**Kick-off: railway track inspection cart robot**

Our track research group needs a small self-driving cart that records the condition of standard-gauge track for its own experiments. Hand gauges give one reading every few metres. We will build ten carts a year and alter them between campaigns, so the battery and wheel drives must come out without dismantling the body.

On the track:
- Record track gauge from 1,420 to 1,460 mm, within 1 mm, together with cant and distance.
- Run on rail heads 65 to 75 mm wide, with ballast at least 150 mm below the rail tops.
- Travel at 0.8 m/s and climb 3%.
- Never bridge a track circuit: the two rails must stay insulated from each other.
- Carry 5 kg of instruments, which change with the experiment.

Off the track, the cart drives itself to the site along level boarded walkways. Their walls are 300 mm high and 540 to 650 mm apart. It must keep itself off the walls and log every knock.

Two people lift it onto the rails and load it into a van. The aim is 25 kg without instruments, and no more than 1,700 mm long when packed.

It runs on 24 V for four hours at an average of 60 W, outdoors, in dust and light rain. The operator walks beside it with our existing wired pendant, which has a stop button. The cart needs a stop button of its own. Either button, or loss of power, must stop the cart and hold it on the gradient.

Parts and bought units should stay under 12,000 dollars a cart. Our prototype workshop does sheet-metal work and general machining. There is no money for moulds or dies, and one fitter assembles each cart with hand tools.

---

**What the two rails ask for**

My mass tally comes to 28.7 kg, so I size for that and not for the 25 kg aim. The cart weighs 282 N, or 331 N with instruments. Climbing 3% takes 10 N, gaining 0.3 m/s² takes 10 N, and rolling takes 0.02 × (331 + 90) = 8 N, where 90 N is the gauge force set below. The drive must pull 28 N.

**A body that lies across the track**

A usual trolley has a wheel at each corner and is about 1.5 m wide, so it cannot enter a 540 mm walkway. I lay a long, narrow cart across the track instead. On the walkway it runs lengthwise on two driven 130 mm tyres and two castors, 416 mm over the tyres. On the track it travels sideways.

The tyres cannot drive it there, because they point across the rails. Steering them round would need two more actuators, and they would still sit between the rails. So the front end carries a powered, double-flanged spool for one rail, and the rear end carries two free-rolling trucks for the other. Tyres and castors then hang 65 and 85 mm below the rail tops.

**The free rail: two folding trucks**

Each truck swings out by hand on a kingpin and locks with a spring plunger. A 40 mm roller runs on the rail head. A gauge roller and a field roller, 76 mm apart, hold the head between them. All six rollers are acetal on steel cores, so no metal touches this rail. The near truck is sized for 160 N.

The trucks stand 240 mm apart, because a drive on one rail turns the cart. At steady speed the rear drag of 0.02 × (188 + 90) = 5.6 N acts 1.515 m from the spool, which gives 8 N·m. The gauge force acts 99 mm off the middle of the pair and gives 9 N·m. With the spool trailing, the two nearly cancel and both gauge rollers stay on the rail. With it leading, one lifts. Gauge is therefore read in one direction only.

**The driven rail: a spool on a hand-swung arm**

The spool has a 62 mm tread, and acetal wear rings 80 mm apart. At 300 rpm it runs at π × 0.062 × 5 = 0.97 m/s. With the instruments near the middle of the nose floor it carries 282 × 617/1,515 + 49 × 862/1,515 = 143 N, and I size for 150 N. Pulling 28 N takes 0.9 N·m, and the ring's rub on the rail about 0.6 N·m. The gear motor gives 2 N·m.

Upright, the spool clears the boards by 146 mm; swung down for the rail, it clears them by 32 mm. The arm therefore swings 90°. A motor for a move made twice a day isn't worth its cost, so a knob clamps the arm. Two 8 mm dowels on a 16 mm radius take the rail's moment: 150 × 114/32 = 534 N each.

**Pressing out to the gauge**

The spool's arm rides on two 16 mm rods. A crank of 52 mm radius moves them 50 mm either way. A screw drive would also do, but it needs its own bearings and cover. The crank reuses the wheel drives' housing, seal, bearings and spacer.

A preloaded spring in the link gives 60 N, rising to 120 N over 40 mm. The crank runs 20 mm past contact, so the wear ring and the gauge rollers press outward with 90 N. This beats the tread's side friction of 0.3 × 143 = 43 N. The crank needs 120 × 0.052 = 6.2 N·m of the motor's 12, and its worm holds without power. A draw-wire sensor reads the slide itself, so spring give and crank play stay out of the reading.

Plain bushes would stick. With the slide fully out, 150 N at the spool puts 723 and 573 N on bearing pairs 106 mm apart. At a friction of 0.15 that is 194 N, more than the 120 N that the link's spring can push. I use self-aligning ball bearings, rated 1,550 N static. Even if the load split as on two separate rods, the worst bearing would see 230 × 511/106 = 1,110 N.

**Turning the spool from the head**

A motor on the arm would be the shortest drive, but it puts 0.7 kg and a power cable on a part that slides and swings. I keep the motor in the head, beside its driver. Torque runs through a flexible shaft, a ball spline rated 7 N·m, and a second flexible shaft that follows the arm. The motor peaks at 5 N·m. The flexible shafts' own rating isn't fixed yet: at their bends, turning either way, they must carry that peak, or the driver must limit it. The price is a long drive line.

**Keeping off the walls**

Two trailing arms, pushed out by spring struts, measure 581 mm over their 66 mm rollers. At 540 mm each presses with about 43 N. If the nose drifts 20 mm, the near wall's roller pushes with 51 N and the other with 19 N, so the nose is steered back. Sliding extensions of 114 mm widen the pair to 702 mm. An accelerometer under each arm logs knocks.

**Sheet, board and bar for ten carts**

Box, nose and deck are laser-cut 5052 sheet, bent where needed. End walls and nose floor are phenolic board, thick enough to take screws in its edges. Loaded blocks and bars are 6061, sawn, milled or turned. Castings would need less machining, but also patterns that ten carts don't repay. One truck axle, turned over, serves both sides.

**Power, stopping and leads**

A 24 V, 12 Ah pack holds 288 Wh. Two relays in series feed both motor drivers, and each stop button opens them through two contacts. Does your pendant's button have both? Wheels and spool have spring brakes. Most leads end in keyed M8 and M12 plugs, and those to the slide and the arms have loops. An inclinometer in the nose reads cant, and the spool motor's encoder gives distance.

**Order of building and reaching in**

Wheel drives and battery tray go into the open tub, then the rear wall with its trucks, then the finished nose. The deck closes the box on a gasket. Head, drive line, slide, crank and guide arms follow. Three floor hatches give access to the wheel drives and plugs with the deck on, and the battery slides out through a side door.

**Against the brief**

- **Gauge range:** met. Contact from 1,387 to 1,467 mm leaves the spring its 20 mm.
- **Gauge within 1 mm; cant and distance:** to be tested. The cart sits 1.3° nose down, which must be zeroed.
- **Rail heads:** met, with 1 mm to spare at 75 mm.
- **Ballast:** met. The castors clear it by 65 mm.
- **Speed:** met, 0.97 m/s.
- **3% climb:** met on dry rail. It needs friction of 28/143 = 0.2 loaded and 24.5/115 = 0.21 empty, so wet rail, which can give less, is to be tested. If the bare aluminium tread slips, it needs a rubber facing, whose higher side friction the 90 N gauge force must still beat.
- **Insulation:** only acetal touches the free rail, but the resistance across wet, dirty rollers must be measured before use on a track circuit.
- **5 kg of instruments:** missed, by my estimate. Deck and nose tub may begin to yield with an estimated 70 to 130 N on the spool, below its 143 N and perhaps below the empty cart's 115 N. Both need thicker sheet, worked out to bear 150 N with a margin, which adds mass. The first cart then needs a proof load before use.
- **Walkway:** met for width, 581 and 702 mm over the rollers. Centring and knock logging are to be tested. Only 15 mm of ground clearance limits it to level boards.
- **Mass:** missed, at an estimated 28.7 kg. The thicker sheet and the crank's guard add to that, and I know no cheap way to save 3.7 kg. Can your two people lift the cart at this weight?
- **Packed length:** met, 1,630 mm with the slide in.
- **Four hours:** met by a new, warm pack, 288/60 = 4.8 h. The run needs 240/288 = 83% of its charge, so an aged or cold pack is to be tested, and replaced if it holds less.
- **Dust and rain:** to be tested.
- **Stopping and holding:** to be tested. Holding on 3% takes 10 × 0.031 = 0.3 N·m at the spool; the brake's torque has yet to be specified.
- **Battery and wheel drive access:** met, though the wheel drives' bearing housings are bedded in sealant, which must be cut and renewed.
- **12,000 dollars:** not costed; all parts must be priced before release. The shared drive parts, hand-swung arm and trucks, and lack of moulds serve it.
- **Ten a year, hand assembly:** met in process. The spool housing's spigot ends 0.2 mm short of its recess, as at full length it might seat on two faces at once. A head may bind on its dowels; the fitter must ease it.

Other trade-offs: the 64 mm deep flanges can't pass points, crossings or fishplates, so the cart must be lifted over them. That stays open: does your track have bolted joints? If so, the flanges and rings must shrink to clear the fishplates. The slide leaves 25 mm for fingers at its inner stop. The draw-wire sensor is 26 mm wide to leave 25 mm beside it too; one of 34 mm would leave only 21 mm. The crank passes its switches by 1 mm, and the corner of its disc passes the head's base by 9 mm, so a fixed guard must enclose the whole crank; the opening for the link has to be worked out to keep fingers out. Until then hands must stay clear of the crank.

The model that follows still has the thin sheet and the open crank. Please don't release it for building until both are put right.

design.py (build123d, millimetres) builds the pieces and their assembly, and ends with product, the parts list, where each made piece names the folder of its shop programs. Its other words: bodies: what moves as one, the first standing still; joins: how the copies of a body hold; joints: a tree, each at 0 in the pose drawn; stops: copies that meet at the end of a range; loops: pins that close a linkage; couples: gears, screws, belts and cables; followers: pushed along until they touch; rolls: how it runs on the floor; springs: their two ends; cables: drawn only; order: each copy with the way it comes from, and how far; show: about six seconds of the product at work; along: threaded on before the wire is fixed; carries: the load of its use; yearly: how many are made in a year; spec: the ratings, loads, sizes and flows of such a product; drives: what moves each axis; tools: tool points with their payload. Part 1 of 5:

FILE: design.py
"""Railway track inspection cart robot: a boxed cart whose crank runs an outrigger with a driven, double-flanged spool."""

import functools
import math
from typing import NamedTuple

from build123d import *


UP, DOWN, FRONT, REAR, FAR, NEAR = (0, 0, 1), (0, 0, -1), (1, 0, 0), (-1, 0, 0), (0, 1, 0), (0, -1, 0)
SIDES = (-1, 1)  # near, far
ON_FACE = (Align.CENTER, Align.CENTER, Align.MIN)

# Stock thicknesses and threads
THIN, SHEET, TRAY_T, PLATE, BASE_T, DISC_T, SLAB, WALL_T = 1.52, 1.9, 2.28, 3.04, 4.76, 6.35, 9.53, 12.7
BEND_R = 2.5
PITCH = {3: 0.5, 4: 0.7, 5: 0.8, 6: 1, 8: 1.25, 10: 1.5, 12: 1.75}
CLEAR = {3: 3.4, 4: 4.5, 5: 5.5, 6: 6.6, 8: 9, 10: 10.5}
CLINCH_HOLE = {3: 4.2, 4: 5.4, 5: 6.4}
GLAND_HOLE, GROMMET_HOLE = 12.3, 8
GASKET_T, SHIM_T, SHIM_HOLE = 2.4, 1.5, 8.2  # foam gaskets are drawn down onto a shim at each screw
SEAL_RING_T = 1
DOWEL_D, DOWEL_HOLE = 4, 4.1  # dowels, and their holes in sheet
SLEEVE_PIN_D, SLEEVE_PIN_IN = 8, 5  # hollow spring pins to ISO 13337 round a screw, so far into each piece
BEARING_FLOAT = 0.2  # a cover seats on its housing, not on the bearings

# Main box and deck
BOX_L, BOX_W, FLOOR_Z, RIM_Z, LIP_W = 597, 336, 20, 137.5, 23
DECK_UNDER = RIM_Z + SHIM_T
DECK_Z = DECK_UNDER + PLATE
INSIDE_Z = FLOOR_Z + SHEET
WALL_H = RIM_Z - INSIDE_Z
WALL_POCKET, REAR_POCKET_DEPTH = (128, 76, 7), 10  # inside each end wall
REAR_RIB_W, REAR_POCKET_EDGE = 36, -150  # the rear wall stays solid behind each truck
CLEAT_W, CLEAT_L, CLEAT_Z, CLEAT_PITCH = 10, 100, 80, 86  # behind the corner screws of the front wall
CLEAT_Y = BOX_W / 2 - SHEET - CLEAT_W / 2
TONGUE_W, SEAM = 320, 0.2
LIP_SCREWS = [(x, s * 154) for x in (24, BOX_L / 2, BOX_L - 24) for s in SIDES]
REAR_LID_Y, FRONT_LID_Y, WALL_FOOT_Y = (-140, -30, 140), (-140, -20, 20, 140), (-120, 0, 120)
WALL_TOP_SCREWS = [(WALL_T / 2, y) for y in REAR_LID_Y] + [(BOX_L - WALL_T / 2, y) for y in FRONT_LID_Y]
LID_SCREWS, DECK_CORNER = LIP_SCREWS + WALL_TOP_SCREWS, 3
BOND_AT = (88, 112)  # x, z of the bonding screw in the near wall
FUSE_AT, ISOLATOR_AT, CHARGE_FUSE_AT = (470, 60), (505, 100), (545, 60)  # x, z in the far wall
CHARGE_AT, LEAD_AT = (195, -101), [(560, 98), (560, 80)]
CABLE_SLOT = (326, 78, 76, 22)  # x, y, length, width under the case: the plugs pass
BUS_Z = 52  # the sensor bus in the middle of the front wall
REAR_HANDLE = dict(d=12, span=316, out=38, r=24)
REAR_HANDLE_Z, REAR_HANDLE_SCREW = 126, 5
SIDE_HANDLE = dict(d=9, span=148, out=57, r=18)
SIDE_HANDLE_X, SIDE_HANDLE_SCREW = 709, 4
DECK_HANDLE_AT, DECK_HANDLE_SPAN = (343, -45), 200
# Three hatches in the floor: the wheel drives and their driver come out through two, and every plug in the box is reached with the deck on
FLOOR_HATCH, FLOOR_HATCH_EDGE, WHEEL_HATCH_X, FRONT_HATCH_X = (184, 104), 148, 122, 510

# Battery: it slides through a door in the far wall onto a raised tray, and plugs into its dock
BAY_X, BATTERY = 335, (104, 220, 70)
PILLAR_X, PILLAR_Y, PILLAR_D, TRAY_SPACER_L = 97, 74, 14, 20
PILLARS = [(BAY_X + dx, s * PILLAR_Y) for dx in (-PILLAR_X, PILLAR_X) for s in SIDES]
TRAY_Z = INSIDE_Z + TRAY_SPACER_L + TRAY_T
TRAY_W, TRAY_END, TRAY_EAR, TRAY_WINDOW = 148, 160, 36, (80, 170)
STRAP_Y, STRAP_W, STRAP_HOLE, STRAP_FOOT, STRAP_PLAY = (-25, 120), 20, 65, 74, 0.5
STRAP_PAD, PAD_GAP = (19, 90, 3), 2
DOOR_Y, DOOR_Z, HATCH, DOOR_LAP = BOX_W / 2 + SHIM_T, 79.5, (114, 77), 15
DOCK_Y, DOCK, DOCK_NOSE, DOCK_PITCH = DOOR_Y - PAD_GAP - BATTERY[1], (60, 18, 30), (36, 10, 14), 44
BATTERY_Y = DOCK_Y + BATTERY[1] / 2
JUNCTION_AT, JUNCTION, JUNCTION_PITCH = (520, -66), (64, 30, 20), 52
WHEEL_DRIVER_X, WHEEL_DRIVER, WHEEL_DRIVER_PITCH = 165, (90, 60, 25), 70

# Keyed plugs to IEC 61076-2, by their thread: grip across, length, and length of the thread
PLUG_SIZES = {12: (15, 30, 7), 8: (10, 22, 6)}
SOCKET_RIM, PANEL_SOCKET_L, PANEL_THREAD_L = 2, 11, 10

# Nose
NOSE_W, NOSE_BOX_END, NOSE_SIDE_END, NOSE_FLOOR_Z = 266, 785, 915, 92
NOSE_UNDER = NOSE_FLOOR_Z - SLAB
NOSE_WINDOW = (843, 63, 170)  # x, length, width
NOSE_POCKETS, NOSE_POCKET_DEPTH = [(698, 160, 226), (942, 110, 116)], 6  # under the floor: x, length, width
NOSE_NOTCH_R, NOSE_WALL_TAPER = 12, (4, 24)
NOSE_WALL_POCKET = (238, 20, 8, 28)  # inside: width, height, depth, and its middle above the foot
DRAIN_SLOT = (609, -45, 32, 6)
STRINGER_W, STRINGER_H = 15, 12
STRINGER_Y, STRINGER_Z = (NOSE_W - STRINGER_W) / 2, DECK_UNDER - STRINGER_H / 2
WELL_X, RAIL_IN, RAIL_OUT, RAIL_START, RAIL_END = 603, 116, 137, 630, 1040
RAIL_SCREW_X, SIDE_SCREW_X = (652, 890), (622, 758, 902)
SILL_L, SILL_SCREW_Y, SILL_FOOT_Y = 150, (-60, 60), (-40, 0, 40)  # ties the bottom of the nose to the box
NOSE_FLOOR_SCREW_Y, NOSE_WALL_SCREW_Y = (-70, 70), (-100, 0, 100)
NOSE_LEAD_Y, NOSE_LEAD_Z, PROBE_SOCKET_AT = (-100, 0, 100), 70, (660, 55)
HUB_X, HUB, HUB_PITCH = 695, (70, 50, 24), 50
CASTOR_X, CASTOR_Y, CASTOR_TRAIL, CASTOR_D, CASTOR_W = 925, 80, 40, 66, 56
TWIN_W, TWIN_CROWN = 26, 12.5  # each castor has two crowned wheels, which roll round its stem instead of scrubbing

# Worm drive cartridge, the same at both wheels and at the disc
HOUSING_D, HOUSING_L, HOUSING_SPIGOT, HOUSING_PCD = 54, 36, 34, 44
HOUSING_WAIST, HOUSING_FLANGE = 38, 5
SEAL_D, SEAL_W, COLLAR_D, SHAFT_D = 28, 7, 16, 12
SEAT_D, SEAT_W, SEAT_Z, SPACER_L = 32, 10, 6, 8  # 6201
CENTRING_PLAY, CENTRING_T, CENTRING_STEP = 0.6, 1.5, 1  # a flange keeps each bearing spacer in line until its shaft comes
WORM_W, WORM_PILOT, WORM_OFFSET, WORM_TOP, WORM_MOTOR_END, WHEEL_BRAKE_L = 45, 2, 25, 51, 98, 26
SHAFT_END = HOUSING_L + WORM_W + 1
KEY_W, KEY_L, KEY_DEPTH = 4, 28, 2.5  # DIN 6885

# Wheels
WHEEL_X, WHEEL_D, WHEEL_W, WHEEL_Y, RIM_D = 46, 130, 34, 191, 82
WHEEL_WEB, WHEEL_PCD, AXLE_FLANGE_D, AXLE_REACH = 8, 40, 52, 29
WALL_Y = BOX_W / 2 - SHEET

# Rail trucks: folded flat behind the rear wall, they swing out and carry the rear end on the second rail, with tyres and castors off the ground
TRUCK_X, TRUCK_Y, TRUCK_Z, TRUCK_BASE, TRUCK_SWING = -24, 15, 82, 240, 90  # the pair stands toward the side of the swung spool
RAIL_ROLLER, GAUGE_ROLLER, FIELD_ROLLER = (40, 30, 15, 20), (40, 10, 8, 12), (22, 6, 6, 10)  # across, width, bore, core
# Rail heads of 65 to 75 (60E1: 72) run between gauge and field roller. The gauge rollers stand 1437 from the inner wear ring at mid-stroke
RAIL_ROOM, GAUGE_LINE = 76, 15
CORE_OUT, ROLLER_PLAY = 1, 0.3
KNUCKLE_W, KNUCKLE_T, KNUCKLE_R, KNUCKLE_FLAT, KNUCKLE_TAPER, KNUCKLE_PLAY = 18, 16, 16, 12, 10, 0.2
TRUCK_TIP, TRUCK_FLATS, TRUCK_RING, TRUCK_GROOVE_W = 10, 12, (14.3, 18.7, 1), 1.1  # DIN 471 15 x 1
FORK_W, FORK_CHEEK, FORK_PITCH, FORK_COUNTERBORE = 28, 8, 19, (9, 3)
LOCK_R, LOCK_PIN, LOCK_STROKE, LOCK_THREAD, LOCK_PITCH = 11, 5, 6, (8, 7), 1  # an indexing plunger locks each truck, folded and out

# Head
FOOT_X, FOOT_W, FOOT_H, FOOT_Y0, FOOT_L = (11, 101), 38, 19, -20, 95
HEAD_SCREW_X, HEAD_SCREW_Y, HEAD_DOWEL_Y = (21, 91), (-4, 62), (12.5, 42.5)
HEAD_SCREWS = [(x, y) for y in HEAD_SCREW_Y for x in HEAD_SCREW_X]
HEAD_DOWELS, HEAD_DOWEL_L, HEAD_DOWEL_DOWN = [(x, y) for x in HEAD_SCREW_X for y in HEAD_DOWEL_Y], 26, 2.5
FOOT_HOLLOW = (20, -6, 30)  # across, off the middle, pitch
WEB_X, WEB_L, WEB_Y, WEB_FLANGE = 13.5, 88, -20, 27  # takes the crank's moment from the head's near screws down to the floor
BASE_X0, BASE_X1, BASE_Y0, BASE_Y1 = -12, 226, -14, 78
BASE_Z = DECK_Z + FOOT_H + BASE_T
DISC_X, DISC_Z, DISC_R, HORN_X = -12, 263, 71, 56
UPRIGHT_Y, UPRIGHT_APEX, UPRIGHT_NOSE, UPRIGHT_HEEL = 30, 54, (124, -41), 2
UPRIGHT_BACK = UPRIGHT_Y + SLAB
UPRIGHT_SCREW_X = (14, 62, 110)
# Pockets in the backs of upright and disc; a curved one has radius, width, and the angles of its ends
UPRIGHT_ARCS, UPRIGHT_POCKET_AT, UPRIGHT_POCKET, UPRIGHT_POCKET_DEPTH = [(47, 32, 35, 115), (47, 32, 185, 255)], (84, -50), (56, 52), 7
GRIP_AT = (-54, 55)
DISC_REACH = 51
DISC_Y = UPRIGHT_BACK - DISC_REACH
BAND_W, BAND_END = 37, 260
RIM_IN, RIM_PCD, RIM_FIRST = 60, 131, 25
DOWEL_R, CAP_D, CAP_T, CAP_L, CAP_BOSS = 10.5, 28, 5, 14, (20, 11)
# The shaft's pilot leads the disc onto two dowels, which locate and drive it: one in a reamed hole, one in a radial slot
DISC_BORE, DISC_DOWEL_FIT, DISC_SLOT_L = 12.2, 4.03, 4.6
ENCODER_COVER, ENCODER_COVER_AT = (44, 34, 11), 38  # on the disc motor: length, width, height; from its output
CRANK_R, CRANK_ANGLE, CRANK_ENDS = 52, 80, (0, 150)
DISC_ARC, DISC_POCKET_DEPTH = (39, 38, CRANK_ANGLE + 50, CRANK_ANGLE + 310), 4.5  # a spoke stays under the crank pin
SPOOL_MOTOR_AT, SPOOL_MOTOR_DIP, SPOOL_MOTOR_HEAD, SPOOL_MOTOR_D, SPOOL_MOTOR_PITCH = (30, -56), 7, 42, 36, 32.6
HEAD_DRIVER_AT, HEAD_DRIVER, HEAD_DRIVER_PITCH = (168, 49), (92, 50, 24), 64
BASE_WINDOWS = [(HEAD_DRIVER_AT, (50, 38)), ((56, 58), (46, 24))]  # under the driver and behind the upright

# Link
LINK_Y, LINK_D, LINK_WALL, LINK_BEND_R = 10, 14, 1.5, 100
LINK_DIP, LINK_TAIL_DIP, LINK_HEAD, LINK_KNEE, LINK_TAIL = 11, 21, 348, 160, 100
# The spring lies between two guides, which the plunger pushes and its stem pulls: the link gives 40 either way, at 60 to 120 N
ROD_END_L, LINK_START, GLAND_L, LINK_GIVE = 36, 85, 44, 40
LINK_SPRING = dict(wire=1.5, outer=10.2, active_coils=52, free_length=170, fitted_length=130)
STEM_D, STEM_HEAD, STEM_THREAD, GUIDE_FLANGE, GUIDE_NOSE_D = 5, (8, 3), 10, 4, 6.8
SPRING_START = LINK_START + GLAND_L + GUIDE_FLANGE
SPRING_END = SPRING_START + LINK_SPRING["fitted_length"]
SEAT_START, SEAT_L, SEAT_CUP = SPRING_END + GUIDE_FLANGE, 57, (8.5, 44)
TRUNNION_Y, TRUNNION_Z, TRUNNION_D, TRUNNION_PIN, EAR_T = -100, 112, 22, 8, 15.5

# Outrigger
ROD_D, ROD_Y, ROD_Z, ROD_X0, ROD_SEAT = 16, 55, 127, 875, 10
ROD_SEAT_D = ROD_D + 0.03
BLOCK_X, BLOCK_T, BLOCK_TOP, BLOCK_UNDER, BLOCK_W = 1014, 20, 145, 108, 320
BLOCK_MID = BLOCK_X + BLOCK_T / 2
BLOCK_SCREW_Y, WIRE_Z = (-28, 28), 124
BLOCK_SHOULDER = 75
TUBE_D, TUBE_SEAT, TUBE_BACK, TUBE_OUT, TUBE_COLLAR = 31, 30, 84, 66, (34, 12)
# Two self-aligning KS16 in each tube, a ball row upright: 1550 N static, against about 700 N with 150 N on the swung spool
TUBE_BORE, TUBE_WAIST, SLIDE_BEARING_L, WIPER_L, ROD_BORE = 26, 24, 36, 4, 7
ROD_HOLLOW = (11, 105)  # in the rear end: across, depth
BAR_X, BAR_T, BAR_HALF, BAR_BOTTOM, BAR_TOP = 1176, 18, 72, 102, 141  # on its inner stop, it leaves fingers 25 to the tubes (ISO 13854)
BAR_MID = BAR_X + BAR_T / 2
BAR_POCKET, BAR_POCKET_WALL = (52, 27, 14), 7  # in the front face
SENSOR_TRAY_X, SENSOR_TRAY_W, SENSOR_TRAY_H, TRAY_SCREW_Y = 1116, 44, 22, (-11, 11)  # bent down, it passes between the tubes with 25 for fingers (ISO 13854)
# The tray ends in a slotted stay, which runs through the cross block on a shoulder screw (ISO 7379) and stops the outrigger just past both ends of the crank's stroke
STAY_TRAVEL, STAY_W, STAY_END, STAY_NOTCH_W, STAY_PLAY = 51, 20, 13, 30, 0.3
SHOULDER_D, SHOULDER_L, SHOULDER_HEAD, SHOULDER_THREAD = 6, 12, (10, 4.5), (5, 9.5)
SENSOR_X, SENSOR_L, SENSOR_D, SENSOR_PITCH = 1120, 46, 26, 26  # its width leaves fingers 25 to the tubes
REST_L, REST_W, REST_SCREW_Y = 98, 14, (-42, 42)
END_X, END_T, END_BELOW, END_ABOVE, END_CORNER = 1283, 23, 23, 19, 14
PIVOT_D, PIVOT_HEAD, PIVOT_HEAD_T, PIVOT_THREAD, SWING = 12, 18, 4, 20, 90
# Two dowels in the arm seat in the end bar, upright and swung. With the knob six turns off the arm is drawn out, and they run in shallow slots
STOP_R, STOP_PIN, STOP_OUT, STOP_DEPTH, INDEX_D, INDEX_DEPTH, ARM_LIFT = 16, 8, 7.5, 2, 8.05, 8, 6
ARM_X, ARM_T, ARM_L, ARM_STEM, ARM_HEAD = END_X + END_T, 24, 114, 46, (80, 72)
ARM_POCKET = (54, 32, 50, 16)  # from the pivot, width, length, depth
KNOB_D, KNOB_T, KNOB_STEM, KNOB_PITCH, THRUST_T = 48, 13, 22, 1, 1.5
KNOB_RECESS = 13  # for the washer on the pin's end, which stops the knob

# Spool
SPOOL_Z, SPOOL_X = ROD_Z + ARM_L, ARM_X + ARM_T
BARREL_D, BARREL_L, BARREL_PILOT, BARREL_STEP, BARREL_PCD = 82, 46, 50, 3, 64
AXLE_D, AXLE_SEAT, AXLE_SEAT_W, AXLE_COLLAR, AXLE_IN_HUB, NUT_RECESS = 20, 42, 12, 26, 46, (36, 13)  # 6004, KM4
SPOOL_KEY_W, SPOOL_KEY_L, SPOOL_KEY_DEPTH = 6, 28, 3.5  # DIN 6885
V_RING_W = 6  # fitted width of a V-25A
HUB_START = BARREL_L + V_RING_W
BARREL_HOLLOW, HUB_HOLLOW = (12, 64, 36), (9, 45, 43)  # lightening holes: across, circle, depth
TREAD_D, TREAD_L, HUB_SPIGOT, HUB_PCD = 62, 94, 34, 48
FLANGE_D, FLANGE_WEB, FLANGE_RIM, FLANGE_LIP = 190, 4, 9, 7
RING_STEPS, RING_PCD = [(150, 5), (125, 2)], 108  # the rings leave 80 for rail heads of 65 to 75

# Spool drive line
# The spline points between the arm's two settings, so that the second shaft bends no tighter than 19 core diameters in either
POST_X, POST_YAW, POST_W, POST_TOP, POST_SCREW_Y = 500, 4.5, 30, 16, (-9, 9)
FERRULE_THREAD, FERRULE_PITCH, FERRULE_IN, FERRULE_L, SQUARE, SQUARE_L = 20, 1.5, 13, 83, 6, 11
SPINDLE_D, SPINDLE_SEAT, SPINDLE_SEAT_W, SPINDLE_END, SPINDLE_PIN = 8, 16, 5, 80, 70  # 688
MOTOR_SPIGOT, MOTOR_SET_SCREW = 18, 7  # the first shaft is screwed into the post; its other end is plain, and a set screw holds it in the motor
POST_DOWEL_X = (-10, 10)
SPLINE_D, SPLINE_SHAFT, SPLINE_TUBE, SPLINE_NUT, SPLINE_START, SPLINE_MOUTH, SPLINE_BAR = 10, 8, 12, (17, 25), 61, 330, 200  # ball spline across the nose
SPLINE_ROCK = 0.2  # the sleeve rocks a little on its pin, so that the post's bearings take no bending
SPLINE_GROOVE, SPLINE_SOCKET, SPLINE_END_PIN = 1.6, 9, 2.5
COUPLING_START, COUPLING_L, SHELL_L = 448, 78, 63
SWIVEL_D, SWIVEL_IN, SWIVEL_COLLAR, SWIVEL_PLAY = 12, 26, (14.5, 4), 0.1  # the second casing ends in a tail that turns in the coupling's shell as the arm swings
# The coupling's shell is clamped on a miniature ball guide: it holds the spline's front end and the second casing, which pushes it along
COUPLING_D, CLAMP_ALONG, CLAMP_W, CLAMP_PITCH, CLAMP_GAP, SADDLE_L, SADDLE_DROP, CAP_H = 18, 498, 32, 25, 1, 24, 16, 13
TRACK_START, TRACK_L, TRACK_W, TRACK_H, TRACK_STOP, TRACK_SCREWS = 398, 200, 9, 6.5, 5, (408, 448, 548, 588)  # MGN9
RUNNER, RUNNER_H, RUNNER_PITCH = (40, 20, 8), 10, (16, 15)  # MGN9H
BEARER_W, BEARER_EAR_Y, BEARER_SCREW_Y = 14, 3, (13, 33)
POST_Z = BLOCK_TOP + BASE_T + RUNNER_H + SADDLE_DROP
CASING_D, CORE_D = 16, 8

# Guide arms
GUIDE_Y, GUIDE_Z, GUIDE_ANGLE = 148, 189, 32
GUIDE_FOLD = 20  # 14 degrees short of the strut's dead centre
GUIDE_W, GUIDE_T, GUIDE_L, GUIDE_POST_D, GUIDE_PIN = 24, 14, 176, 20, 14
GUIDE_POCKETS, GUIDE_POCKET_W, GUIDE_POCKET_DEPTH = [(29, 26), (111, 52), (170, 24)], 14, 10  # underneath: along the arm, length
POST_SPIGOT, POST_SPIGOT_L = 14, 2.8
PICKUP_AT, STRUT_AT, CLAMP_AT, ROLLER_AT, EXTEND = 52, 72, 148, 207, 114
EXTENSION_START, EXTENSION_W, EXTENSION_T, EXTENSION_LAP = 24, 36, 17, 9
ROLLER_D, ROLLER_W, ROLLER_CORE = 66, 14, 19
STRUT_X, STRUT_Y, EYE_GAP = 788, 140, 8.2
STRUT_ROD, STRUT_TUBE, STRUT_EYE, STRUT_TRAVEL = 6, 103, 16, 15  # spring strut 6/15; the roller force rises from 18 to 51 N over the first 13 degrees, so the two arms centre the cart
SLEEVE_D = 11
BRACKET_L, BRACKET_W, BRACKET_TIP, BRACKET_PITCH = 46, 17, 10, 32
BRACKET_Z = DECK_Z + SLAB
STUD_L = (GUIDE_Z - BRACKET_Z - EYE_GAP) / 2

# Equipment case and control board
CASE_X, CASE_L, CASE_Y, CASE_W, CASE_H, CASE_CORNER = 332, 166, 79.5, 85, 176, 8
CASE_Z = DECK_Z + SHIM_T + CASE_H / 2
CASE_WALL, CASE_FLOOR, CASE_PORTS = 1.6, 5, [(a * 33, b * 77) for a in SIDES for b in SIDES]
CASE_SCREWS = [(CASE_X + dx, y) for dx in (-64, 64) for y in (60, 95)]
CASE_LEADS = [(-21.5, 26), (2.5, 46)]
CASE_SOCKETS = {"pendant": (-25, -24), "head signal": (12, -22), "head power": (12, -54)}  # in the rear end
STOP_AT = (280, 284)  # x, z of the stop button, high on the far side of the case
CASE_RIBS = range(-28, 29, 7)
CARRIER_Y, CARRIER_H, STANDOFF_L = 104, 168.6, 8
CARRIER_WINDOW_AT, CARRIER_WINDOW = (21, 57), (96, 30)  # above the board
BOARD, BOARD_Z = (120, 100, 1.6), 218
BOARD_HOLES = [(x, s * 45) for x in (-55, 0, 55) for s in SIDES]
BOARD_PLUGS = {"supply": (51, 21), "wheel power": (28, -41), "head power": (13, -41), "stop": (-43, 44), "wheel signal": (-20, -44), "sensors": (-42, -44),
               "head signal": (-54, 22), "pendant": (-54, -14)}
BOARD_Y = CARRIER_Y + SHEET - STANDOFF_L


# ---------------------------------------------------------------- places, sketches and holes

def at(x, y, z, way=UP, x_way=None):
    """A place whose Z points along way."""
    return Plane((x, y, z), x_dir=x_way or (FAR if abs(Vector(way).X) > 0.7 else FRONT), z_dir=way).location


def along(place, z, flip=False):
    """So far along a place's own axis, facing back if flipped."""
    return place * Pos(0, 0, z) * Rot(180 if flip else 0, 0, 0)


def axis_of(place):
    return Plane(place).z_dir


def polar(r, angle):
    return r * math.cos(math.radians(angle)), r * math.sin(math.radians(angle))


def circle_of(pcd, count, first=45):
    return [polar(pcd / 2, first + k * 360 / count) for k in range(count)]


def in_plan(place, spots):
    """Where spots of a level place lie, seen from above."""
    return [tuple((place * Pos(x, y, 0)).position)[:2] for x, y in spots]


def rising(angle):
    """Forward, pitched up by angle."""
    x, z = polar(1, angle)
    return Vector(x, 0, z)


class Bore(NamedTuple):
    at: tuple
    into: tuple
    d: float
    depth: float
    kind: str = "drill"  # drill, tap or ream
    blind: bool = False
    sink: float = 0
    pitch: float = 0

    @property
    def core(self):
        return round(self.d - self.pitch, 1)

    @property
    def drilled(self):
        """Full-diameter depth of the drill."""
        return self.depth + (2.5 * self.pitch if self.blind else 0)


def clear(size, spot, into, depth, sunk=False):
    return Bore(spot, into, CLEAR[size], depth, sink=2.24 * size + 0.2 if sunk else 0)


def tapped(size, spot, into, depth, blind=True, pitch=0):
    return Bore(spot, into, size, depth, "tap", blind, pitch=pitch or PITCH[size])


def gland_thread(spot, into, depth):
    return tapped(12, spot, into, depth, False, 1.5)


def sleeve_seat(spot, into):
    return Bore(spot, into, SLEEVE_PIN_D, SLEEVE_PIN_IN, blind=True)


def reamed(d, spot, into, depth):
    return Bore(spot, into, d, depth, "ream")


def half_section(points):
    """A closed outline of (radius, z), to revolve about Z."""
    with BuildSketch(Plane.XZ) as section:
        with BuildLine():
            Polyline(*points, close=True)
        make_face()
    return section.sketch


def drill(holes):
    """Cuts holes into the part that is being built; blind ones end in the drill's point."""
    for h in holes:
        r, core = h.d / 2, h.core / 2
        mouth = [(h.sink / 2, 1), (h.sink / 2, 0), (r, r - h.sink / 2)] if h.sink else [(r, 0.2)]
        if h.blind:
            end = [(r, -h.depth), *([(core, -h.depth), (core, -h.drilled)] if h.pitch else []), (0, -h.drilled - 0.6 * core)]
        else:
            end = [(r, -h.depth - 0.2), (0, -h.depth - 0.2)]
        section = half_section([(0, mouth[0][1]), *mouth, *end])
        revolve(at(*h.at, -Vector(h.into)) * section, Axis(h.at, h.into), mode=Mode.SUBTRACT)


def stepped(outside, bore=(), start=0, edge=0.5):
    """Half section of a turned piece from (diameter, length) steps along Z, with its outer corners chamfered."""
    def run(steps):
        z, points = start, []
        for d, length in steps:
            points += [(d / 2, z), (d / 2, z + length)]
            z += length
        return points

    outer = run(outside)
    corners = [Vector(p) for p in outer + (run(bore)[::-1] if bore else [(0, outer[-1][1]), (0, start)])]
    corners = [p for p, before in zip(corners, corners[-1:] + corners) if (p - before).length > 1e-6]
    points = []
    for before, p, after in zip(corners[-1:] + corners, corners, corners[1:] + corners[:1]):
        size = min(edge, 0.4 * (p - before).length, 0.4 * (after - p).length)
        if p.X > 0 and size > 0.15 and (p - before).cross(after - p).Z > 0:
            points += [p + (before - p).normalized() * size, p + (after - p).normalized() * size]
        else:
            points.append(p)
    return half_section([(p.X, p.Y) for p in points])


def folded(corners, t, r=BEND_R):
    """Section across X of sheet t thick, folded along the (y, z) corners of its middle line."""
    with BuildSketch(Plane.YZ) as section:
        with BuildLine():
            FilletPolyline(*corners, radius=r + t / 2)
        trace(line_width=t)
    return section.sketch


def block(x0, x1, y0, y1, z0, z1, mode=Mode.ADD):
    with Locations(((x0 + x1) / 2, (y0 + y1) / 2, (z0 + z1) / 2)):
        Box(x1 - x0, y1 - y0, z1 - z0, mode=mode)


def barrel(d, z0, z1, mode=Mode.ADD, place=Location()):
    with Locations(along(place, (z0 + z1) / 2)):
        Cylinder(d / 2, z1 - z0, mode=mode)


def prism(flats, z0, z1, sides=6, mode=Mode.ADD):
    with BuildSketch(Plane.XY.offset(z0)) as section:
        RegularPolygon(flats / 2, sides, major_radius=False, rotation=0 if sides == 6 else 180 / sides)
    extrude(section.sketch, z1 - z0, mode=mode)


def spanner_flats(across, z0, z1):
    for s in SIDES:
        block(*sorted((s * across / 2, s * across)), -across, across, z0, z1, Mode.SUBTRACT)


def rounds(spots, d, mode=Mode.SUBTRACT):
    with Locations(*spots):
        Circle(d / 2, mode=mode)


def corners_near(sketch, spots):
    return [sketch.vertices().sort_by_distance((*spot, 0))[0] for spot in spots]


def both_sides(points):
    """An outline from its half, mirrored across X."""
    return points + [(x, -y) for x, y in points[::-1] if y]


# ---------------------------------------------------------------- the skeleton

CRANK_PIN = Vector(DISC_X, LINK_Y, DISC_Z) + rising(CRANK_ANGLE) * CRANK_R
TRUNNION = Vector(BAR_MID, TRUNNION_Y, TRUNNION_Z)
LINK_WAY, TAIL_WAY = rising(-LINK_DIP), rising(-LINK_TAIL_DIP)
LINK_CORNERS = [LINK_WAY * LINK_START, LINK_WAY * LINK_HEAD, TRUNNION - TAIL_WAY * LINK_KNEE - CRANK_PIN, TRUNNION + TAIL_WAY * LINK_TAIL - CRANK_PIN]
LINK = at(*CRANK_PIN, LINK_WAY)
CARTRIDGES = [at(WHEEL_X, s * WALL_Y, WHEEL_D / 2, (0, -s, 0)) for s in SIDES] + [at(DISC_X, UPRIGHT_BACK, DISC_Z, FAR)]
WORMS = [at(*along(c, HOUSING_L + WORM_W / 2).position, NEAR) for c in CARTRIDGES]
WHEEL_FACES = [along(c, -AXLE_REACH, True) for c in CARTRIDGES[:2]]
DISC = at(DISC_X, DISC_Y, DISC_Z, NEAR)
UPRIGHT = at(DISC_X, UPRIGHT_BACK, DISC_Z, NEAR)
SPOOL_MOTOR = at(DISC_X + SPOOL_MOTOR_AT[0], UPRIGHT_Y - SPOOL_MOTOR_D / 2, DISC_Z + SPOOL_MOTOR_AT[1], FAR, rising(-SPOOL_MOTOR_DIP))
SPOOL_MOTOR_NOSE = SPOOL_MOTOR_HEAD / 2 + 1
SPOOL_MOTOR_HOLES = circle_of(SPOOL_MOTOR_PITCH * math.sqrt(2), 4, 45 - SPOOL_MOTOR_DIP)
POST_FOOT = Pos(POST_X, 0, DECK_Z) * Rot(0, 0, POST_YAW)
POST = POST_FOOT * at(0, 0, POST_Z - DECK_Z, FRONT)
POST_SEAT = FERRULE_IN - POST_W / 2
SPOOL = at(SPOOL_X, 0, SPOOL_Z, FRONT)
FLANGES = [along(SPOOL, HUB_START), along(SPOOL, HUB_START + TREAD_L + 2 * FLANGE_WEB, True)]
SHAFT_ENDS = [at(*(SPOOL_MOTOR * Pos(SPOOL_MOTOR_NOSE, 0, 0)).position, rising(-SPOOL_MOTOR_DIP)), along(POST, POST_SEAT, True),
              along(SPOOL, FERRULE_IN - ARM_T, True)]
GUIDES = [at(BLOCK_MID, s * GUIDE_Y, GUIDE_Z, UP, (*polar(1, 180 - s * GUIDE_ANGLE), 0)) for s in SIDES]
ARM_POSTS = [(BLOCK_MID, s * GUIDE_Y) for s in SIDES]
EYE_Z = BRACKET_Z + STUD_L + EYE_GAP / 2
STRUT_EYES = [(Vector(STRUT_X, s * STRUT_Y, EYE_Z), (g * Pos(STRUT_AT, 0, EYE_Z - GUIDE_Z)).position) for s, g in zip(SIDES, GUIDES)]
STRUTS = [at(*a, UP, b - a) for a, b in STRUT_EYES]
STUDS = [at(STRUT_X, s * STRUT_Y, BRACKET_Z) for s in SIDES] + [along(g * Pos(STRUT_AT, 0, 0), 0, True) for g in GUIDES]
CASTORS = [at(CASTOR_X, s * CASTOR_Y, NOSE_UNDER, UP, NEAR) for s in SIDES]
TRUCKS = [at(TRUCK_X, TRUCK_Y + s * TRUCK_BASE / 2, TRUCK_Z, UP, REAR) for s in SIDES]
TRUCK_AXLES = [at(*t.position, (0, -s, 0), FRONT) for s, t in zip(SIDES, TRUCKS)]
FORK_GAP = KNUCKLE_T + KNUCKLE_PLAY
FORK_TOP = FORK_GAP / 2 + FORK_CHEEK
FORK_PINS = [(s * FORK_PITCH / 2, 0) for s in SIDES]
FORK_SCREWS = [(y, s * (FORK_GAP + FORK_CHEEK) / 2) for y, _ in FORK_PINS for s in SIDES]
TRUCK_PINS, TRUCK_SCREWS = [[(t.position.Y + y, TRUCK_Z + z) for t in TRUCKS for y, z in spots] for spots in (FORK_PINS, FORK_SCREWS)]
CASE_ENDS = [at(CASE_X + s * (CASE_L / 2 + SHIM_T), CASE_Y, CASE_Z, (s, 0, 0)) for s in SIDES]
DOOR = at(BAY_X, DOOR_Y, DOOR_Z, FAR)
COVERS = [*[at(WHEEL_HATCH_X, s * (FLOOR_HATCH_EDGE - FLOOR_HATCH[1] / 2), FLOOR_Z - SHIM_T, DOWN) for s in SIDES],
          at(FRONT_HATCH_X, FLOOR_HATCH_EDGE - FLOOR_HATCH[0] / 2, FLOOR_Z - SHIM_T, DOWN, FAR)]
TRACK = POST * at(0, -SADDLE_DROP - RUNNER_H, 0, FAR, UP)  # X along the spline, Z up from the guide's underside
SADDLE = TRACK * Pos(CLAMP_ALONG, 0, RUNNER_H)
ROLLERS = [g * Pos(ROLLER_AT, 0, GUIDE_T - EXTENSION_LAP + EXTENSION_T) for g in GUIDES]
PLUGS = [at(338, -72, DECK_Z + 12, (*polar(1, -50), 0), UP), at(320, 21, DECK_Z + 12, FRONT, UP)]
PROBE_PLUG = at(639, 62, NOSE_FLOOR_Z + 10, NEAR, UP)


def strut_length(fold):
    x, y = polar(STRUT_AT, 180 - GUIDE_ANGLE + fold)
    return math.hypot(BLOCK_MID + x - STRUT_X, GUIDE_Y + y - STRUT_Y)


def reach(angle):
    """How far the outrigger stands out with the crank pin at that angle."""
    pin, chord = Vector(DISC_X, 0, DISC_Z) + rising(angle) * CRANK_R, TRUNNION - CRANK_PIN
    return pin.X + math.sqrt(chord.X ** 2 + chord.Z ** 2 - (pin.Z - TRUNNION_Z) ** 2) - TRUNNION.X


STRUT_L, STRUT_STROKE = strut_length(0), strut_length(0) - strut_length(GUIDE_FOLD)
SLIDE_TRAVEL = [TRACK_START + TRACK_STOP + RUNNER[0] / 2 - CLAMP_ALONG, TRACK_START + TRACK_L - TRACK_STOP - RUNNER[0] / 2 - CLAMP_ALONG]


def coupling_shift(crank=0, swing=0, lift=0):
    """How far the second casing, whose length stays, draws the coupling along its guide."""
    def length(shift, out, angle):
        z, y = polar(ARM_L, angle)
        chord = Vector(SPOOL_X - ARM_T - 4 + out, y, ROD_Z + z) - along(POST, COUPLING_START + COUPLING_L + shift).position
        a, b = axis_of(POST) - chord.normalized(), Vector(FRONT) - chord.normalized()
        return chord.length * (1 + (2 * a.dot(a) - a.dot(b) + 2 * b.dot(b)) / 30)  # of a shallow S with these end slopes

    shift = 0
    for _ in range(5):
        shift += length(shift, reach(CRANK_ANGLE - crank) + lift, swing) - length(0, 0, 0)
    return round(shift, 1)


# ---------------------------------------------------------------- main box

def floor_holes(spots, size):
    return [clear(size, (x, y, SHEET), DOWN, SHEET) for x, y in spots]


def wall_holes(spots, d, side, half):
    return [Bore((x, side * half, z - FLOOR_Z), (0, -side, 0), d, SHEET) for x, z in spots]


TUB_FOLD = [(y, z) for z, y in both_sides([(RIM_Z - FLOOR_Z - SHEET / 2, LIP_W - BOX_W / 2), (RIM_Z - FLOOR_Z - SHEET / 2, (SHEET - BOX_W) / 2),
                                           (SHEET / 2, (SHEET - BOX_W) / 2)])]
FLOOR_SCREWS = [(x, y) for x in (WALL_T / 2, BOX_L - WALL_T / 2) for y in WALL_FOOT_Y]
WHEEL_DRIVER_SCREWS = [(WHEEL_DRIVER_X + s * WHEEL_DRIVER_PITCH / 2, 0) for s in SIDES]
JUNCTION_SCREWS = [(JUNCTION_AT[0] + s * JUNCTION_PITCH / 2, JUNCTION_AT[1]) for s in SIDES]
WEB_SCREWS = HEAD_SCREWS[:2]
DOOR_SIZE = (HATCH[0] + 2 * DOOR_LAP, HATCH[1] + 2 * DOOR_LAP)
DOOR_SCREWS = [(k * (HATCH[0] + DOOR_LAP) / 2, s * (HATCH[1] + DOOR_LAP) / 2) for k in (-1, 0, 1) for s in SIDES]
COVER_SIZE = (FLOOR_HATCH[0] + 2 * DOOR_LAP, FLOOR_HATCH[1] + 2 * DOOR_LAP)
COVER_SCREWS = [(j * (FLOOR_HATCH[0] + DOOR_LAP) / 2, k * (FLOOR_HATCH[1] + DOOR_LAP) / 2) for j in (-1, 0, 1) for k in (-1, 0, 1) if j or k]
CLEAT_SCREWS = [(s * CLEAT_Y, CLEAT_Z + k * CLEAT_PITCH / 2) for s in SIDES for k in SIDES]


def make_tub():
    with BuildPart() as tub:
        extrude(Pos(WALL_T + SEAM, 0, 0) * folded(TUB_FOLD, SHEET), BOX_L - 2 * (WALL_T + SEAM), dir=FRONT)
        block(0, BOX_L, -TONGUE_W / 2, TONGUE_W / 2, 0, SHEET)  # tongues under the end walls
        with BuildSketch(Plane.XZ.offset(-BOX_W / 2)):
            with Locations((BAY_X, DOOR_Z - FLOOR_Z)):
                RectangleRounded(*HATCH, 4)
        extrude(amount=SHEET, mode=Mode.SUBTRACT)
        for cover in COVERS:
            with BuildSketch(Pos(0, 0, SHIM_T - FLOOR_Z) * cover):
                RectangleRounded(*FLOOR_HATCH, 4)
                rounds(COVER_SCREWS, CLINCH_HOLE[4], Mode.ADD)
            extrude(amount=-SHEET, mode=Mode.SUBTRACT)
        drill(wall_holes([(BAY_X + x, DOOR_Z + z) for x, z in DOOR_SCREWS], CLINCH_HOLE[4], 1, BOX_W / 2))
        drill(floor_holes(FLOOR_SCREWS + WHEEL_DRIVER_SCREWS + JUNCTION_SCREWS + WEB_SCREWS, 4) + floor_holes(PILLARS, 5))
        drill([Bore((x, y, RIM_Z - FLOOR_Z), DOWN, CLINCH_HOLE[4], SHEET) for x, y in LIP_SCREWS])
        for s in SIDES:
            drill(wall_holes([(WHEEL_X, WHEEL_D / 2)], HOUSING_SPIGOT, s, BOX_W / 2))
            drill(wall_holes([(WHEEL_X + x, WHEEL_D / 2 + z) for x, z in circle_of(HOUSING_PCD, 4)], CLEAR[4], s, BOX_W / 2))
        drill(wall_holes([BOND_AT], CLEAR[4], -1, BOX_W / 2))
        drill(wall_holes([FUSE_AT, ISOLATOR_AT, CHARGE_FUSE_AT], GLAND_HOLE, 1, BOX_W / 2))
    return tub.part


def wall_edge_holes(lid):
    return [tapped(4, (y, WALL_H, WALL_T / 2), NEAR, 13.5) for y in lid] + [tapped(4, (y, 0, WALL_T / 2), FAR, 12) for y in WALL_FOOT_Y]


REAR_WALL_HOLES = wall_edge_holes(REAR_LID_Y) + [
    *[clear(5, (s * REAR_HANDLE["span"] / 2, REAR_HANDLE_Z - INSIDE_Z, WALL_T), DOWN, WALL_T) for s in SIDES],
    *[clear(4, (y, z - INSIDE_Z, WALL_T), DOWN, WALL_T) for y, z in TRUCK_SCREWS], *[Bore((y, z - INSIDE_Z, 0), UP, DOWEL_D, 6, blind=True) for y, z in TRUCK_PINS]]
REAR_WALL_SEATS = [(y, z - INSIDE_Z, WALL_T) for y, z in TRUCK_SCREWS]  # the heads lie sunk, clear of the wheel motors
REAR_RIB_Y = TRUCK_Y - (TRUCK_BASE + REAR_RIB_W) / 2
REAR_POCKETS = [(TRUCK_Y, TRUCK_BASE - REAR_RIB_W), ((REAR_POCKET_EDGE + REAR_RIB_Y) / 2, REAR_RIB_Y - REAR_POCKET_EDGE)]
FRONT_WALL_HOLES = wall_edge_holes(FRONT_LID_Y) + [
    *[clear(5, (s * STRINGER_Y, STRINGER_Z - INSIDE_Z, WALL_T), DOWN, WALL_T) for s in SIDES],
    *[clear(4, (y, NOSE_FLOOR_Z - SLAB / 2 - INSIDE_Z, WALL_T - WALL_POCKET[2]), DOWN, WALL_T - WALL_POCKET[2]) for y in NOSE_FLOOR_SCREW_Y],
    *[clear(4, (y, z - INSIDE_Z, WALL_T), DOWN, WALL_T) for y, z in CLEAT_SCREWS],
    *[clear(5, (y, STRINGER_W / 2, WALL_T), DOWN, WALL_T) for y in SILL_SCREW_Y], gland_thread((0, BUS_Z - INSIDE_Z, 0), UP, WALL_T)]


def end_wall(holes, pockets, pocket_depth, seats=()):
    with BuildPart() as wall:
        block(-BOX_W / 2, BOX_W / 2, 0, WALL_H, 0, WALL_T)
        with BuildSketch(Plane.XY.offset(WALL_T)):
            for y, length in pockets:
                with Locations((y, WALL_H / 2)):
                    RectangleRounded(length, WALL_POCKET[1], 10)
        extrude(amount=-pocket_depth, mode=Mode.SUBTRACT)
        for seat in seats:
            barrel(FORK_COUNTERBORE[0], -FORK_COUNTERBORE[1], 0, Mode.SUBTRACT, Pos(*seat))
        drill(holes)
    return wall.part


def make_rear_wall():
    return end_wall(REAR_WALL_HOLES, REAR_POCKETS, REAR_POCKET_DEPTH, REAR_WALL_SEATS)


def make_front_wall():
    return end_wall(FRONT_WALL_HOLES, [(s * (WALL_POCKET[0] / 2 + 12), WALL_POCKET[0]) for s in SIDES], WALL_POCKET[2])

CLEAT_HOLES = [tapped(4, (CLEAT_W / 2, 0, s * CLEAT_PITCH / 2), REAR, CLEAT_W, False) for s in SIDES]


def make_corner_cleat():
    with BuildPart() as cleat:
        Box(CLEAT_W, CLEAT_W, CLEAT_L)
        drill(CLEAT_HOLES)
    return cleat.part


WEB_H = DECK_UNDER - INSIDE_Z
WEB_FOLD = [(y, z) for z, y in both_sides([(WEB_FLANGE, (THIN - WEB_H) / 2), (THIN / 2, (THIN - WEB_H) / 2)])]


def make_head_web():
    with BuildPart() as web:
        extrude(folded(WEB_FOLD, THIN), WEB_L, dir=FRONT)
        drill([Bore((x - WEB_X, s * WEB_H / 2, y - WEB_Y), (0, -s, 0), CLINCH_HOLE[d], THIN) for x, y in WEB_SCREWS for s, d in zip(SIDES, (5, 4))])
    return web.part


def make_lid_gasket():
    with BuildPart() as gasket:
        with BuildSketch():
            with Locations((BOX_L / 2, 0)):
                RectangleRounded(BOX_L, BOX_W, DECK_CORNER)
                RectangleRounded(BOX_L - 2 * WALL_T, BOX_W - 2 * LIP_W, 3, mode=Mode.SUBTRACT)
            rounds(LID_SCREWS, SHIM_HOLE)
        extrude(amount=GASKET_T)
    return gasket.part


RAIL_SCREWS = [(x, s * STRINGER_Y) for x in RAIL_SCREW_X for s in SIDES]
DECK_HANDLE_SCREWS = [(DECK_HANDLE_AT[0] + s * DECK_HANDLE_SPAN / 2, DECK_HANDLE_AT[1]) for s in SIDES]
BRACKET_SCREW_X = [STRUT_X + s * BRACKET_PITCH / 2 for s in SIDES]
BRACKET_SCREWS = [(x, s * STRINGER_Y) for x in BRACKET_SCREW_X for s in SIDES]
POST_SCREWS, POST_DOWELS = in_plan(POST_FOOT, [(0, y) for y in POST_SCREW_Y]), in_plan(POST_FOOT, [(x, 0) for x in POST_DOWEL_X])


def make_deck():
    with BuildPart() as deck:
        with BuildSketch() as plan:
            Polygon(*both_sides([(0, -BOX_W / 2), (BOX_L, -BOX_W / 2), (RAIL_START, -RAIL_OUT), (RAIL_END, -RAIL_OUT), (RAIL_END, -RAIL_IN), (WELL_X, -RAIL_IN)]), align=None)
            fillet(corners_near(plan, both_sides([(RAIL_START, -RAIL_OUT), (WELL_X, -RAIL_IN), (RAIL_END, -RAIL_IN)])), 5)
            fillet(corners_near(plan, both_sides([(0, -BOX_W / 2), (BOX_L, -BOX_W / 2)])), DECK_CORNER)
            rounds(ARM_POSTS, 46, Mode.ADD)
            rounds(LID_SCREWS + RAIL_SCREWS + CASE_SCREWS + DECK_HANDLE_SCREWS, CLEAR[4])
            rounds([(BLOCK_MID, s * STRINGER_Y) for s in SIDES] + POST_SCREWS + BRACKET_SCREWS, CLEAR[5])
            rounds(ARM_POSTS, POST_SPIGOT + 0.3)
            rounds(WEB_SCREWS, CLEAR[5])
            rounds(HEAD_SCREWS[2:], CLINCH_HOLE[5])
            rounds(HEAD_DOWELS + POST_DOWELS, DOWEL_HOLE)
            rounds(PILLARS, CLEAR[8])
            rounds(LEAD_AT, GROMMET_HOLE)
            rounds([CHARGE_AT], GLAND_HOLE)
            with Locations(CABLE_SLOT[:2]):
                SlotOverall(*CABLE_SLOT[2:], mode=Mode.SUBTRACT)
        extrude(amount=PLATE)
    return deck.part


def handle_holes(span, size):
    return [tapped(size, (s * span / 2, 0, 0), UP, 11) for s in SIDES]


def bow(d, span, out, r, size):
    """A U of round bar, standing on its two tapped ends."""
    with BuildPart() as handle:
        with BuildLine(Plane.XZ):
            FilletPolyline((-span / 2, 0), (-span / 2, out), (span / 2, out), (span / 2, 0), radius=r)
        with BuildSketch():
            rounds([(-span / 2, 0)], d, Mode.ADD)
        sweep()
        drill(handle_holes(span, size))
    return handle.part


def make_rear_handle():
    return bow(**REAR_HANDLE, size=REAR_HANDLE_SCREW)


def make_side_handle():
    return bow(**SIDE_HANDLE, size=SIDE_HANDLE_SCREW)


# ---------------------------------------------------------------- battery tray and hatches

STRAP_SCREWS = [(s * STRAP_HOLE, y) for y in STRAP_Y for s in SIDES]
DOCK_SCREWS = [(s * DOCK_PITCH / 2, DOCK_Y - DOCK[1] / 2) for s in SIDES]
STRAP_SIDE = (BATTERY[0] + THIN) / 2 + STRAP_PLAY
STRAP_FOLD = [(y, z) for z, y in both_sides([(THIN / 2, -STRAP_FOOT), (THIN / 2, -STRAP_SIDE), (BATTERY[2] + PAD_GAP + THIN / 2, -STRAP_SIDE)])]
PILLAR_L = DECK_UNDER - TRAY_Z
PILLAR_HOLES = [tapped(5, (0, 0, 0), UP, 13), tapped(8, (0, 0, PILLAR_L), DOWN, 16)]


def make_battery_tray():
    with BuildPart() as tray:
        with BuildSketch() as plan:
            with Locations((0, (TRAY_END - PILLAR_Y) / 2)):
                Rectangle(TRAY_W, TRAY_END + PILLAR_Y)
            with Locations(*[(0, s * PILLAR_Y) for s in SIDES]):
                Rectangle(2 * PILLAR_X + 20, TRAY_EAR)
            fillet(plan.vertices(), 6)
            with Locations((0, BATTERY_Y)):
                RectangleRounded(*TRAY_WINDOW, 20, mode=Mode.SUBTRACT)
            rounds([(x - BAY_X, y) for x, y in PILLARS], CLEAR[5])
            rounds(STRAP_SCREWS + DOCK_SCREWS, CLEAR[4])
        extrude(amount=TRAY_T)
    return tray.part


def hatch_plate(size, screws, t):
    with BuildPart() as plate:
        with BuildSketch():
            RectangleRounded(*size, 6)
            rounds(screws, CLEAR[4])
        extrude(amount=t)
    return plate.part


def hatch_gasket(size, opening, screws):
    with BuildPart() as gasket:
        with BuildSketch():
            RectangleRounded(*size, 6)
            RectangleRounded(*opening, 4, mode=Mode.SUBTRACT)
            rounds(screws, SHIM_HOLE)
        extrude(amount=GASKET_T)
    return gasket.part


def make_battery_door():
    return hatch_plate(DOOR_SIZE, DOOR_SCREWS, SHEET)


def make_door_gasket():
    return hatch_gasket(DOOR_SIZE, HATCH, DOOR_SCREWS)


def make_floor_cover():
    return hatch_plate(COVER_SIZE, COVER_SCREWS, THIN)


def make_cover_gasket():
    return hatch_gasket(COVER_SIZE, FLOOR_HATCH, COVER_SCREWS)


def make_battery_strap():
    with BuildPart() as strap:
        extrude(folded(STRAP_FOLD, THIN), STRAP_W / 2, both=True)
        drill([clear(4, (0, s * STRAP_HOLE, THIN), DOWN, THIN) for s in SIDES])
    return strap.part


def make_pillar():
    with BuildPart() as pillar:
        revolve(stepped([(PILLAR_D, PILLAR_L)]), Axis.Z)
        drill(PILLAR_HOLES)
    return pillar.part


# ---------------------------------------------------------------- nose

NOSE_FOLD = [(y, z) for z, y in both_sides([(DECK_UNDER - FLOOR_Z - SEAM, -(NOSE_W + SHEET) / 2), (SHEET / 2, -(NOSE_W + SHEET) / 2)])]
SIDE_SCREWS = [(x, z) for x in SIDE_SCREW_X for z in (STRINGER_Z, NOSE_FLOOR_Z - SLAB / 2)]
SIDE_HANDLE_ROOTS = [SIDE_HANDLE_X + s * SIDE_HANDLE["span"] / 2 for s in SIDES]
NOSE_BOTTOM_SCREWS = [(NOSE_BOX_END + WALL_T / 2, y) for y in NOSE_WALL_SCREW_Y]
SILL_FOOT_SCREWS = [(BOX_L + STRINGER_H / 2, y) for y in SILL_FOOT_Y]
HUB_SCREWS = [(HUB_X + s * HUB_PITCH / 2, 0) for s in SIDES]
STRINGER_L = BLOCK_X + BLOCK_T - BOX_L
STRINGER_HOLES = [tapped(5, (0, 0, 0), FRONT, 14), clear(5, (BLOCK_MID - BOX_L, 0, STRINGER_H / 2), DOWN, STRINGER_H), sleeve_seat((BLOCK_MID - BOX_L, 0, -STRINGER_H / 2), UP),
                  *[tapped(d, (x - BOX_L, 0, STRINGER_H / 2), DOWN, STRINGER_H, False) for d, xs in ((4, RAIL_SCREW_X), (5, BRACKET_SCREW_X)) for x in xs],
                  *[tapped(4, (x - BOX_L, -STRINGER_W / 2, 0), FAR, STRINGER_W, False) for x in SIDE_SCREW_X],
                  *[clear(4, (x - BOX_L, -STRINGER_W / 2, 0), FAR, STRINGER_W) for x in SIDE_HANDLE_ROOTS]]
NOSE_FLOOR_HOLES = [*[tapped(4, (0, y, SLAB / 2), FRONT, 12) for y in NOSE_FLOOR_SCREW_Y],
                    *[tapped(4, (x - BOX_L, s * NOSE_W / 2, SLAB / 2), (0, -s, 0), 12) for x in SIDE_SCREW_X for s in SIDES],
                    *[clear(10, (CASTOR_X - BOX_L, s * CASTOR_Y, SLAB), DOWN, SLAB) for s in SIDES],
                    *[clear(5, (BLOCK_MID - BOX_L, y, SLAB), DOWN, SLAB) for y in BLOCK_SCREW_Y],
                    *[sleeve_seat((BLOCK_MID - BOX_L, y, SLAB), DOWN) for y in BLOCK_SCREW_Y], Bore((BLOCK_MID - BOX_L, 0, SLAB), DOWN, SHOULDER_HEAD[0] + 0.5, SLAB)]
NOSE_WALL_HOLES = [*[tapped(4, (y, 0, WALL_T / 2), FAR, 12) for y in NOSE_WALL_SCREW_Y],
                   *[gland_thread((y, NOSE_LEAD_Z - INSIDE_Z, WALL_T), DOWN, WALL_T) for y in NOSE_LEAD_Y]]
SILL_HOLES = [*[tapped(5, (-STRINGER_H / 2, y, 0), FRONT, STRINGER_H, False) for y in SILL_SCREW_Y], *[tapped(4, (0, y, -STRINGER_W / 2), UP, STRINGER_W, False) for y in SILL_FOOT_Y]]


def make_nose_tub():
    with BuildPart() as tub:
        extrude(Pos(BOX_L + SEAM, 0, 0) * folded(NOSE_FOLD, SHEET), NOSE_SIDE_END - BOX_L - SEAM, dir=FRONT)
        with BuildSketch(Plane.XZ):
            with Locations((NOSE_SIDE_END, 0)):
                RectangleRounded(2 * (NOSE_SIDE_END - NOSE_BOX_END + SEAM), 2 * (NOSE_UNDER - FLOOR_Z + SEAM), NOSE_NOTCH_R)
        extrude(amount=NOSE_W, both=True, mode=Mode.SUBTRACT)
        block(NOSE_BOX_END - SEAM, NOSE_BOX_END + WALL_T, 8 - NOSE_W / 2, NOSE_W / 2 - 8, 0, SHEET)  # tongue under the nose wall
        drill(floor_holes(NOSE_BOTTOM_SCREWS + SILL_FOOT_SCREWS + HUB_SCREWS, 4))
        for s in SIDES:
            drill(wall_holes(SIDE_SCREWS, CLEAR[4], s, NOSE_W / 2 + SHEET))
        drill(wall_holes([(x, STRINGER_Z) for x in SIDE_HANDLE_ROOTS], CLEAR[4], -1, NOSE_W / 2 + SHEET))
        drill(wall_holes([PROBE_SOCKET_AT], GLAND_HOLE, 1, NOSE_W / 2 + SHEET))
    return tub.part


def make_stringer():
    with BuildPart() as stringer:
        block(0, STRINGER_L, -STRINGER_W / 2, STRINGER_W / 2, -STRINGER_H / 2, STRINGER_H / 2)
        drill(STRINGER_HOLES)
    return stringer.part


def make_nose_sill():
    with BuildPart() as sill:
        Box(STRINGER_H, SILL_L, STRINGER_W)
        drill(SILL_HOLES)
    return sill.part


def make_nose_floor():
    step = NOSE_SIDE_END - BOX_L
    with BuildPart() as floor:
        with BuildSketch() as plan:
            Polygon(*both_sides([(0, -NOSE_W / 2), (step, -NOSE_W / 2), (step, -RAIL_IN), (step + 45, -RAIL_IN), (STRINGER_L, -85)]), align=None)
            fillet(corners_near(plan, both_sides([(step, -RAIL_IN)])), 6)
            with Locations((NOSE_WINDOW[0] - BOX_L, 0)):
                RectangleRounded(*NOSE_WINDOW[1:], 6, mode=Mode.SUBTRACT)
            with Locations((DRAIN_SLOT[0] - BOX_L, DRAIN_SLOT[1])):
                SlotOverall(*DRAIN_SLOT[2:], rotation=90, mode=Mode.SUBTRACT)
        extrude(amount=SLAB)
        with BuildSketch():
            for x, length, width in NOSE_POCKETS:
                with Locations((x - BOX_L, 0)):
                    RectangleRounded(length, width, 10)
        extrude(amount=NOSE_POCKET_DEPTH, mode=Mode.SUBTRACT)
        drill(NOSE_FLOOR_HOLES)
    return floor.part


def make_nose_wall():
    half, high = NOSE_W / 2 + SHEET, NOSE_UNDER - INSIDE_Z
    side = [(0, half), (high - NOSE_WALL_TAPER[1], half), (high, half - NOSE_WALL_TAPER[0])]  # clears the round notch of the tub
    with BuildPart() as wall:
        with BuildSketch():
            Polygon(*[(y, z) for z, y in both_sides(side)], align=None)
        extrude(amount=WALL_T, dir=UP)
        with BuildSketch():
            with Locations((0, NOSE_WALL_POCKET[3])):
                RectangleRounded(*NOSE_WALL_POCKET[:2], 8)
        extrude(amount=NOSE_WALL_POCKET[2], mode=Mode.SUBTRACT)
        drill(NOSE_WALL_HOLES)
    return wall.part


# ---------------------------------------------------------------- worm drive cartridges

SPIGOT_L = 1.8
HOUSING_HOLES = [clear(4, (x, y, HOUSING_L), DOWN, HOUSING_L) for x, y in circle_of(HOUSING_PCD, 4)]
WHEEL_FLANGE_T, DISC_FLANGE_D, DISC_FLANGE_T = 6, 32, 5
WHEEL_AXLE_HOLES = [tapped(5, (0, 0, SHAFT_END), DOWN, 14), *[tapped(5, (x, y, -AXLE_REACH), UP, WHEEL_FLANGE_T, False) for x, y in circle_of(WHEEL_PCD, 6, 0)]]
DISC_SHAFT_HOLES = [tapped(5, (0, 0, SHAFT_END), DOWN, 14), tapped(6, (0, 0, -DISC_REACH - 6), UP, 14),
                    *[reamed(3.98, (s * DOWEL_R, 0, -DISC_REACH), UP, DISC_FLANGE_T) for s in SIDES]]


def make_bearing_housing():
    with BuildPart() as housing:
        shoulder, flange = SEAT_Z - BEARING_FLOAT, (HOUSING_D, HOUSING_FLANGE)
        revolve(stepped([(HOUSING_SPIGOT - 0.2, SPIGOT_L), flange, (HOUSING_WAIST, HOUSING_L - 2 * HOUSING_FLANGE), flange],
                        [(SEAL_D, SPIGOT_L + shoulder), (SEAT_D, HOUSING_L - shoulder)], -SPIGOT_L), Axis.Z)
        drill(HOUSING_HOLES)
    return housing.part


def centred_spacer(d, bore, length, seat):
    with BuildPart() as spacer:
        revolve(stepped([(d, CENTRING_STEP), (seat - CENTRING_PLAY, CENTRING_T), (d, length - CENTRING_STEP - CENTRING_T)], [(bore, length)], edge=0.3), Axis.Z)
    return spacer.part


def make_bearing_spacer():
    return centred_spacer(COLLAR_D, SHAFT_D + 0.2, SPACER_L, SEAT_D)


def key_slot(shaft_d, width, depth, z0, z1):
    """The floor of a round-ended keyway in the +X side of a shaft."""
    with BuildSketch(Plane.YZ.offset(shaft_d / 2 - depth)) as slot:
        with Locations((0, (z0 + z1) / 2)):
            SlotOverall(z1 - z0, width, rotation=90)
    return slot.sketch


DRIVE_KEYWAY = (SHAFT_D, KEY_W, KEY_DEPTH, SHAFT_END - KEY_L, SHAFT_END + KEY_W)
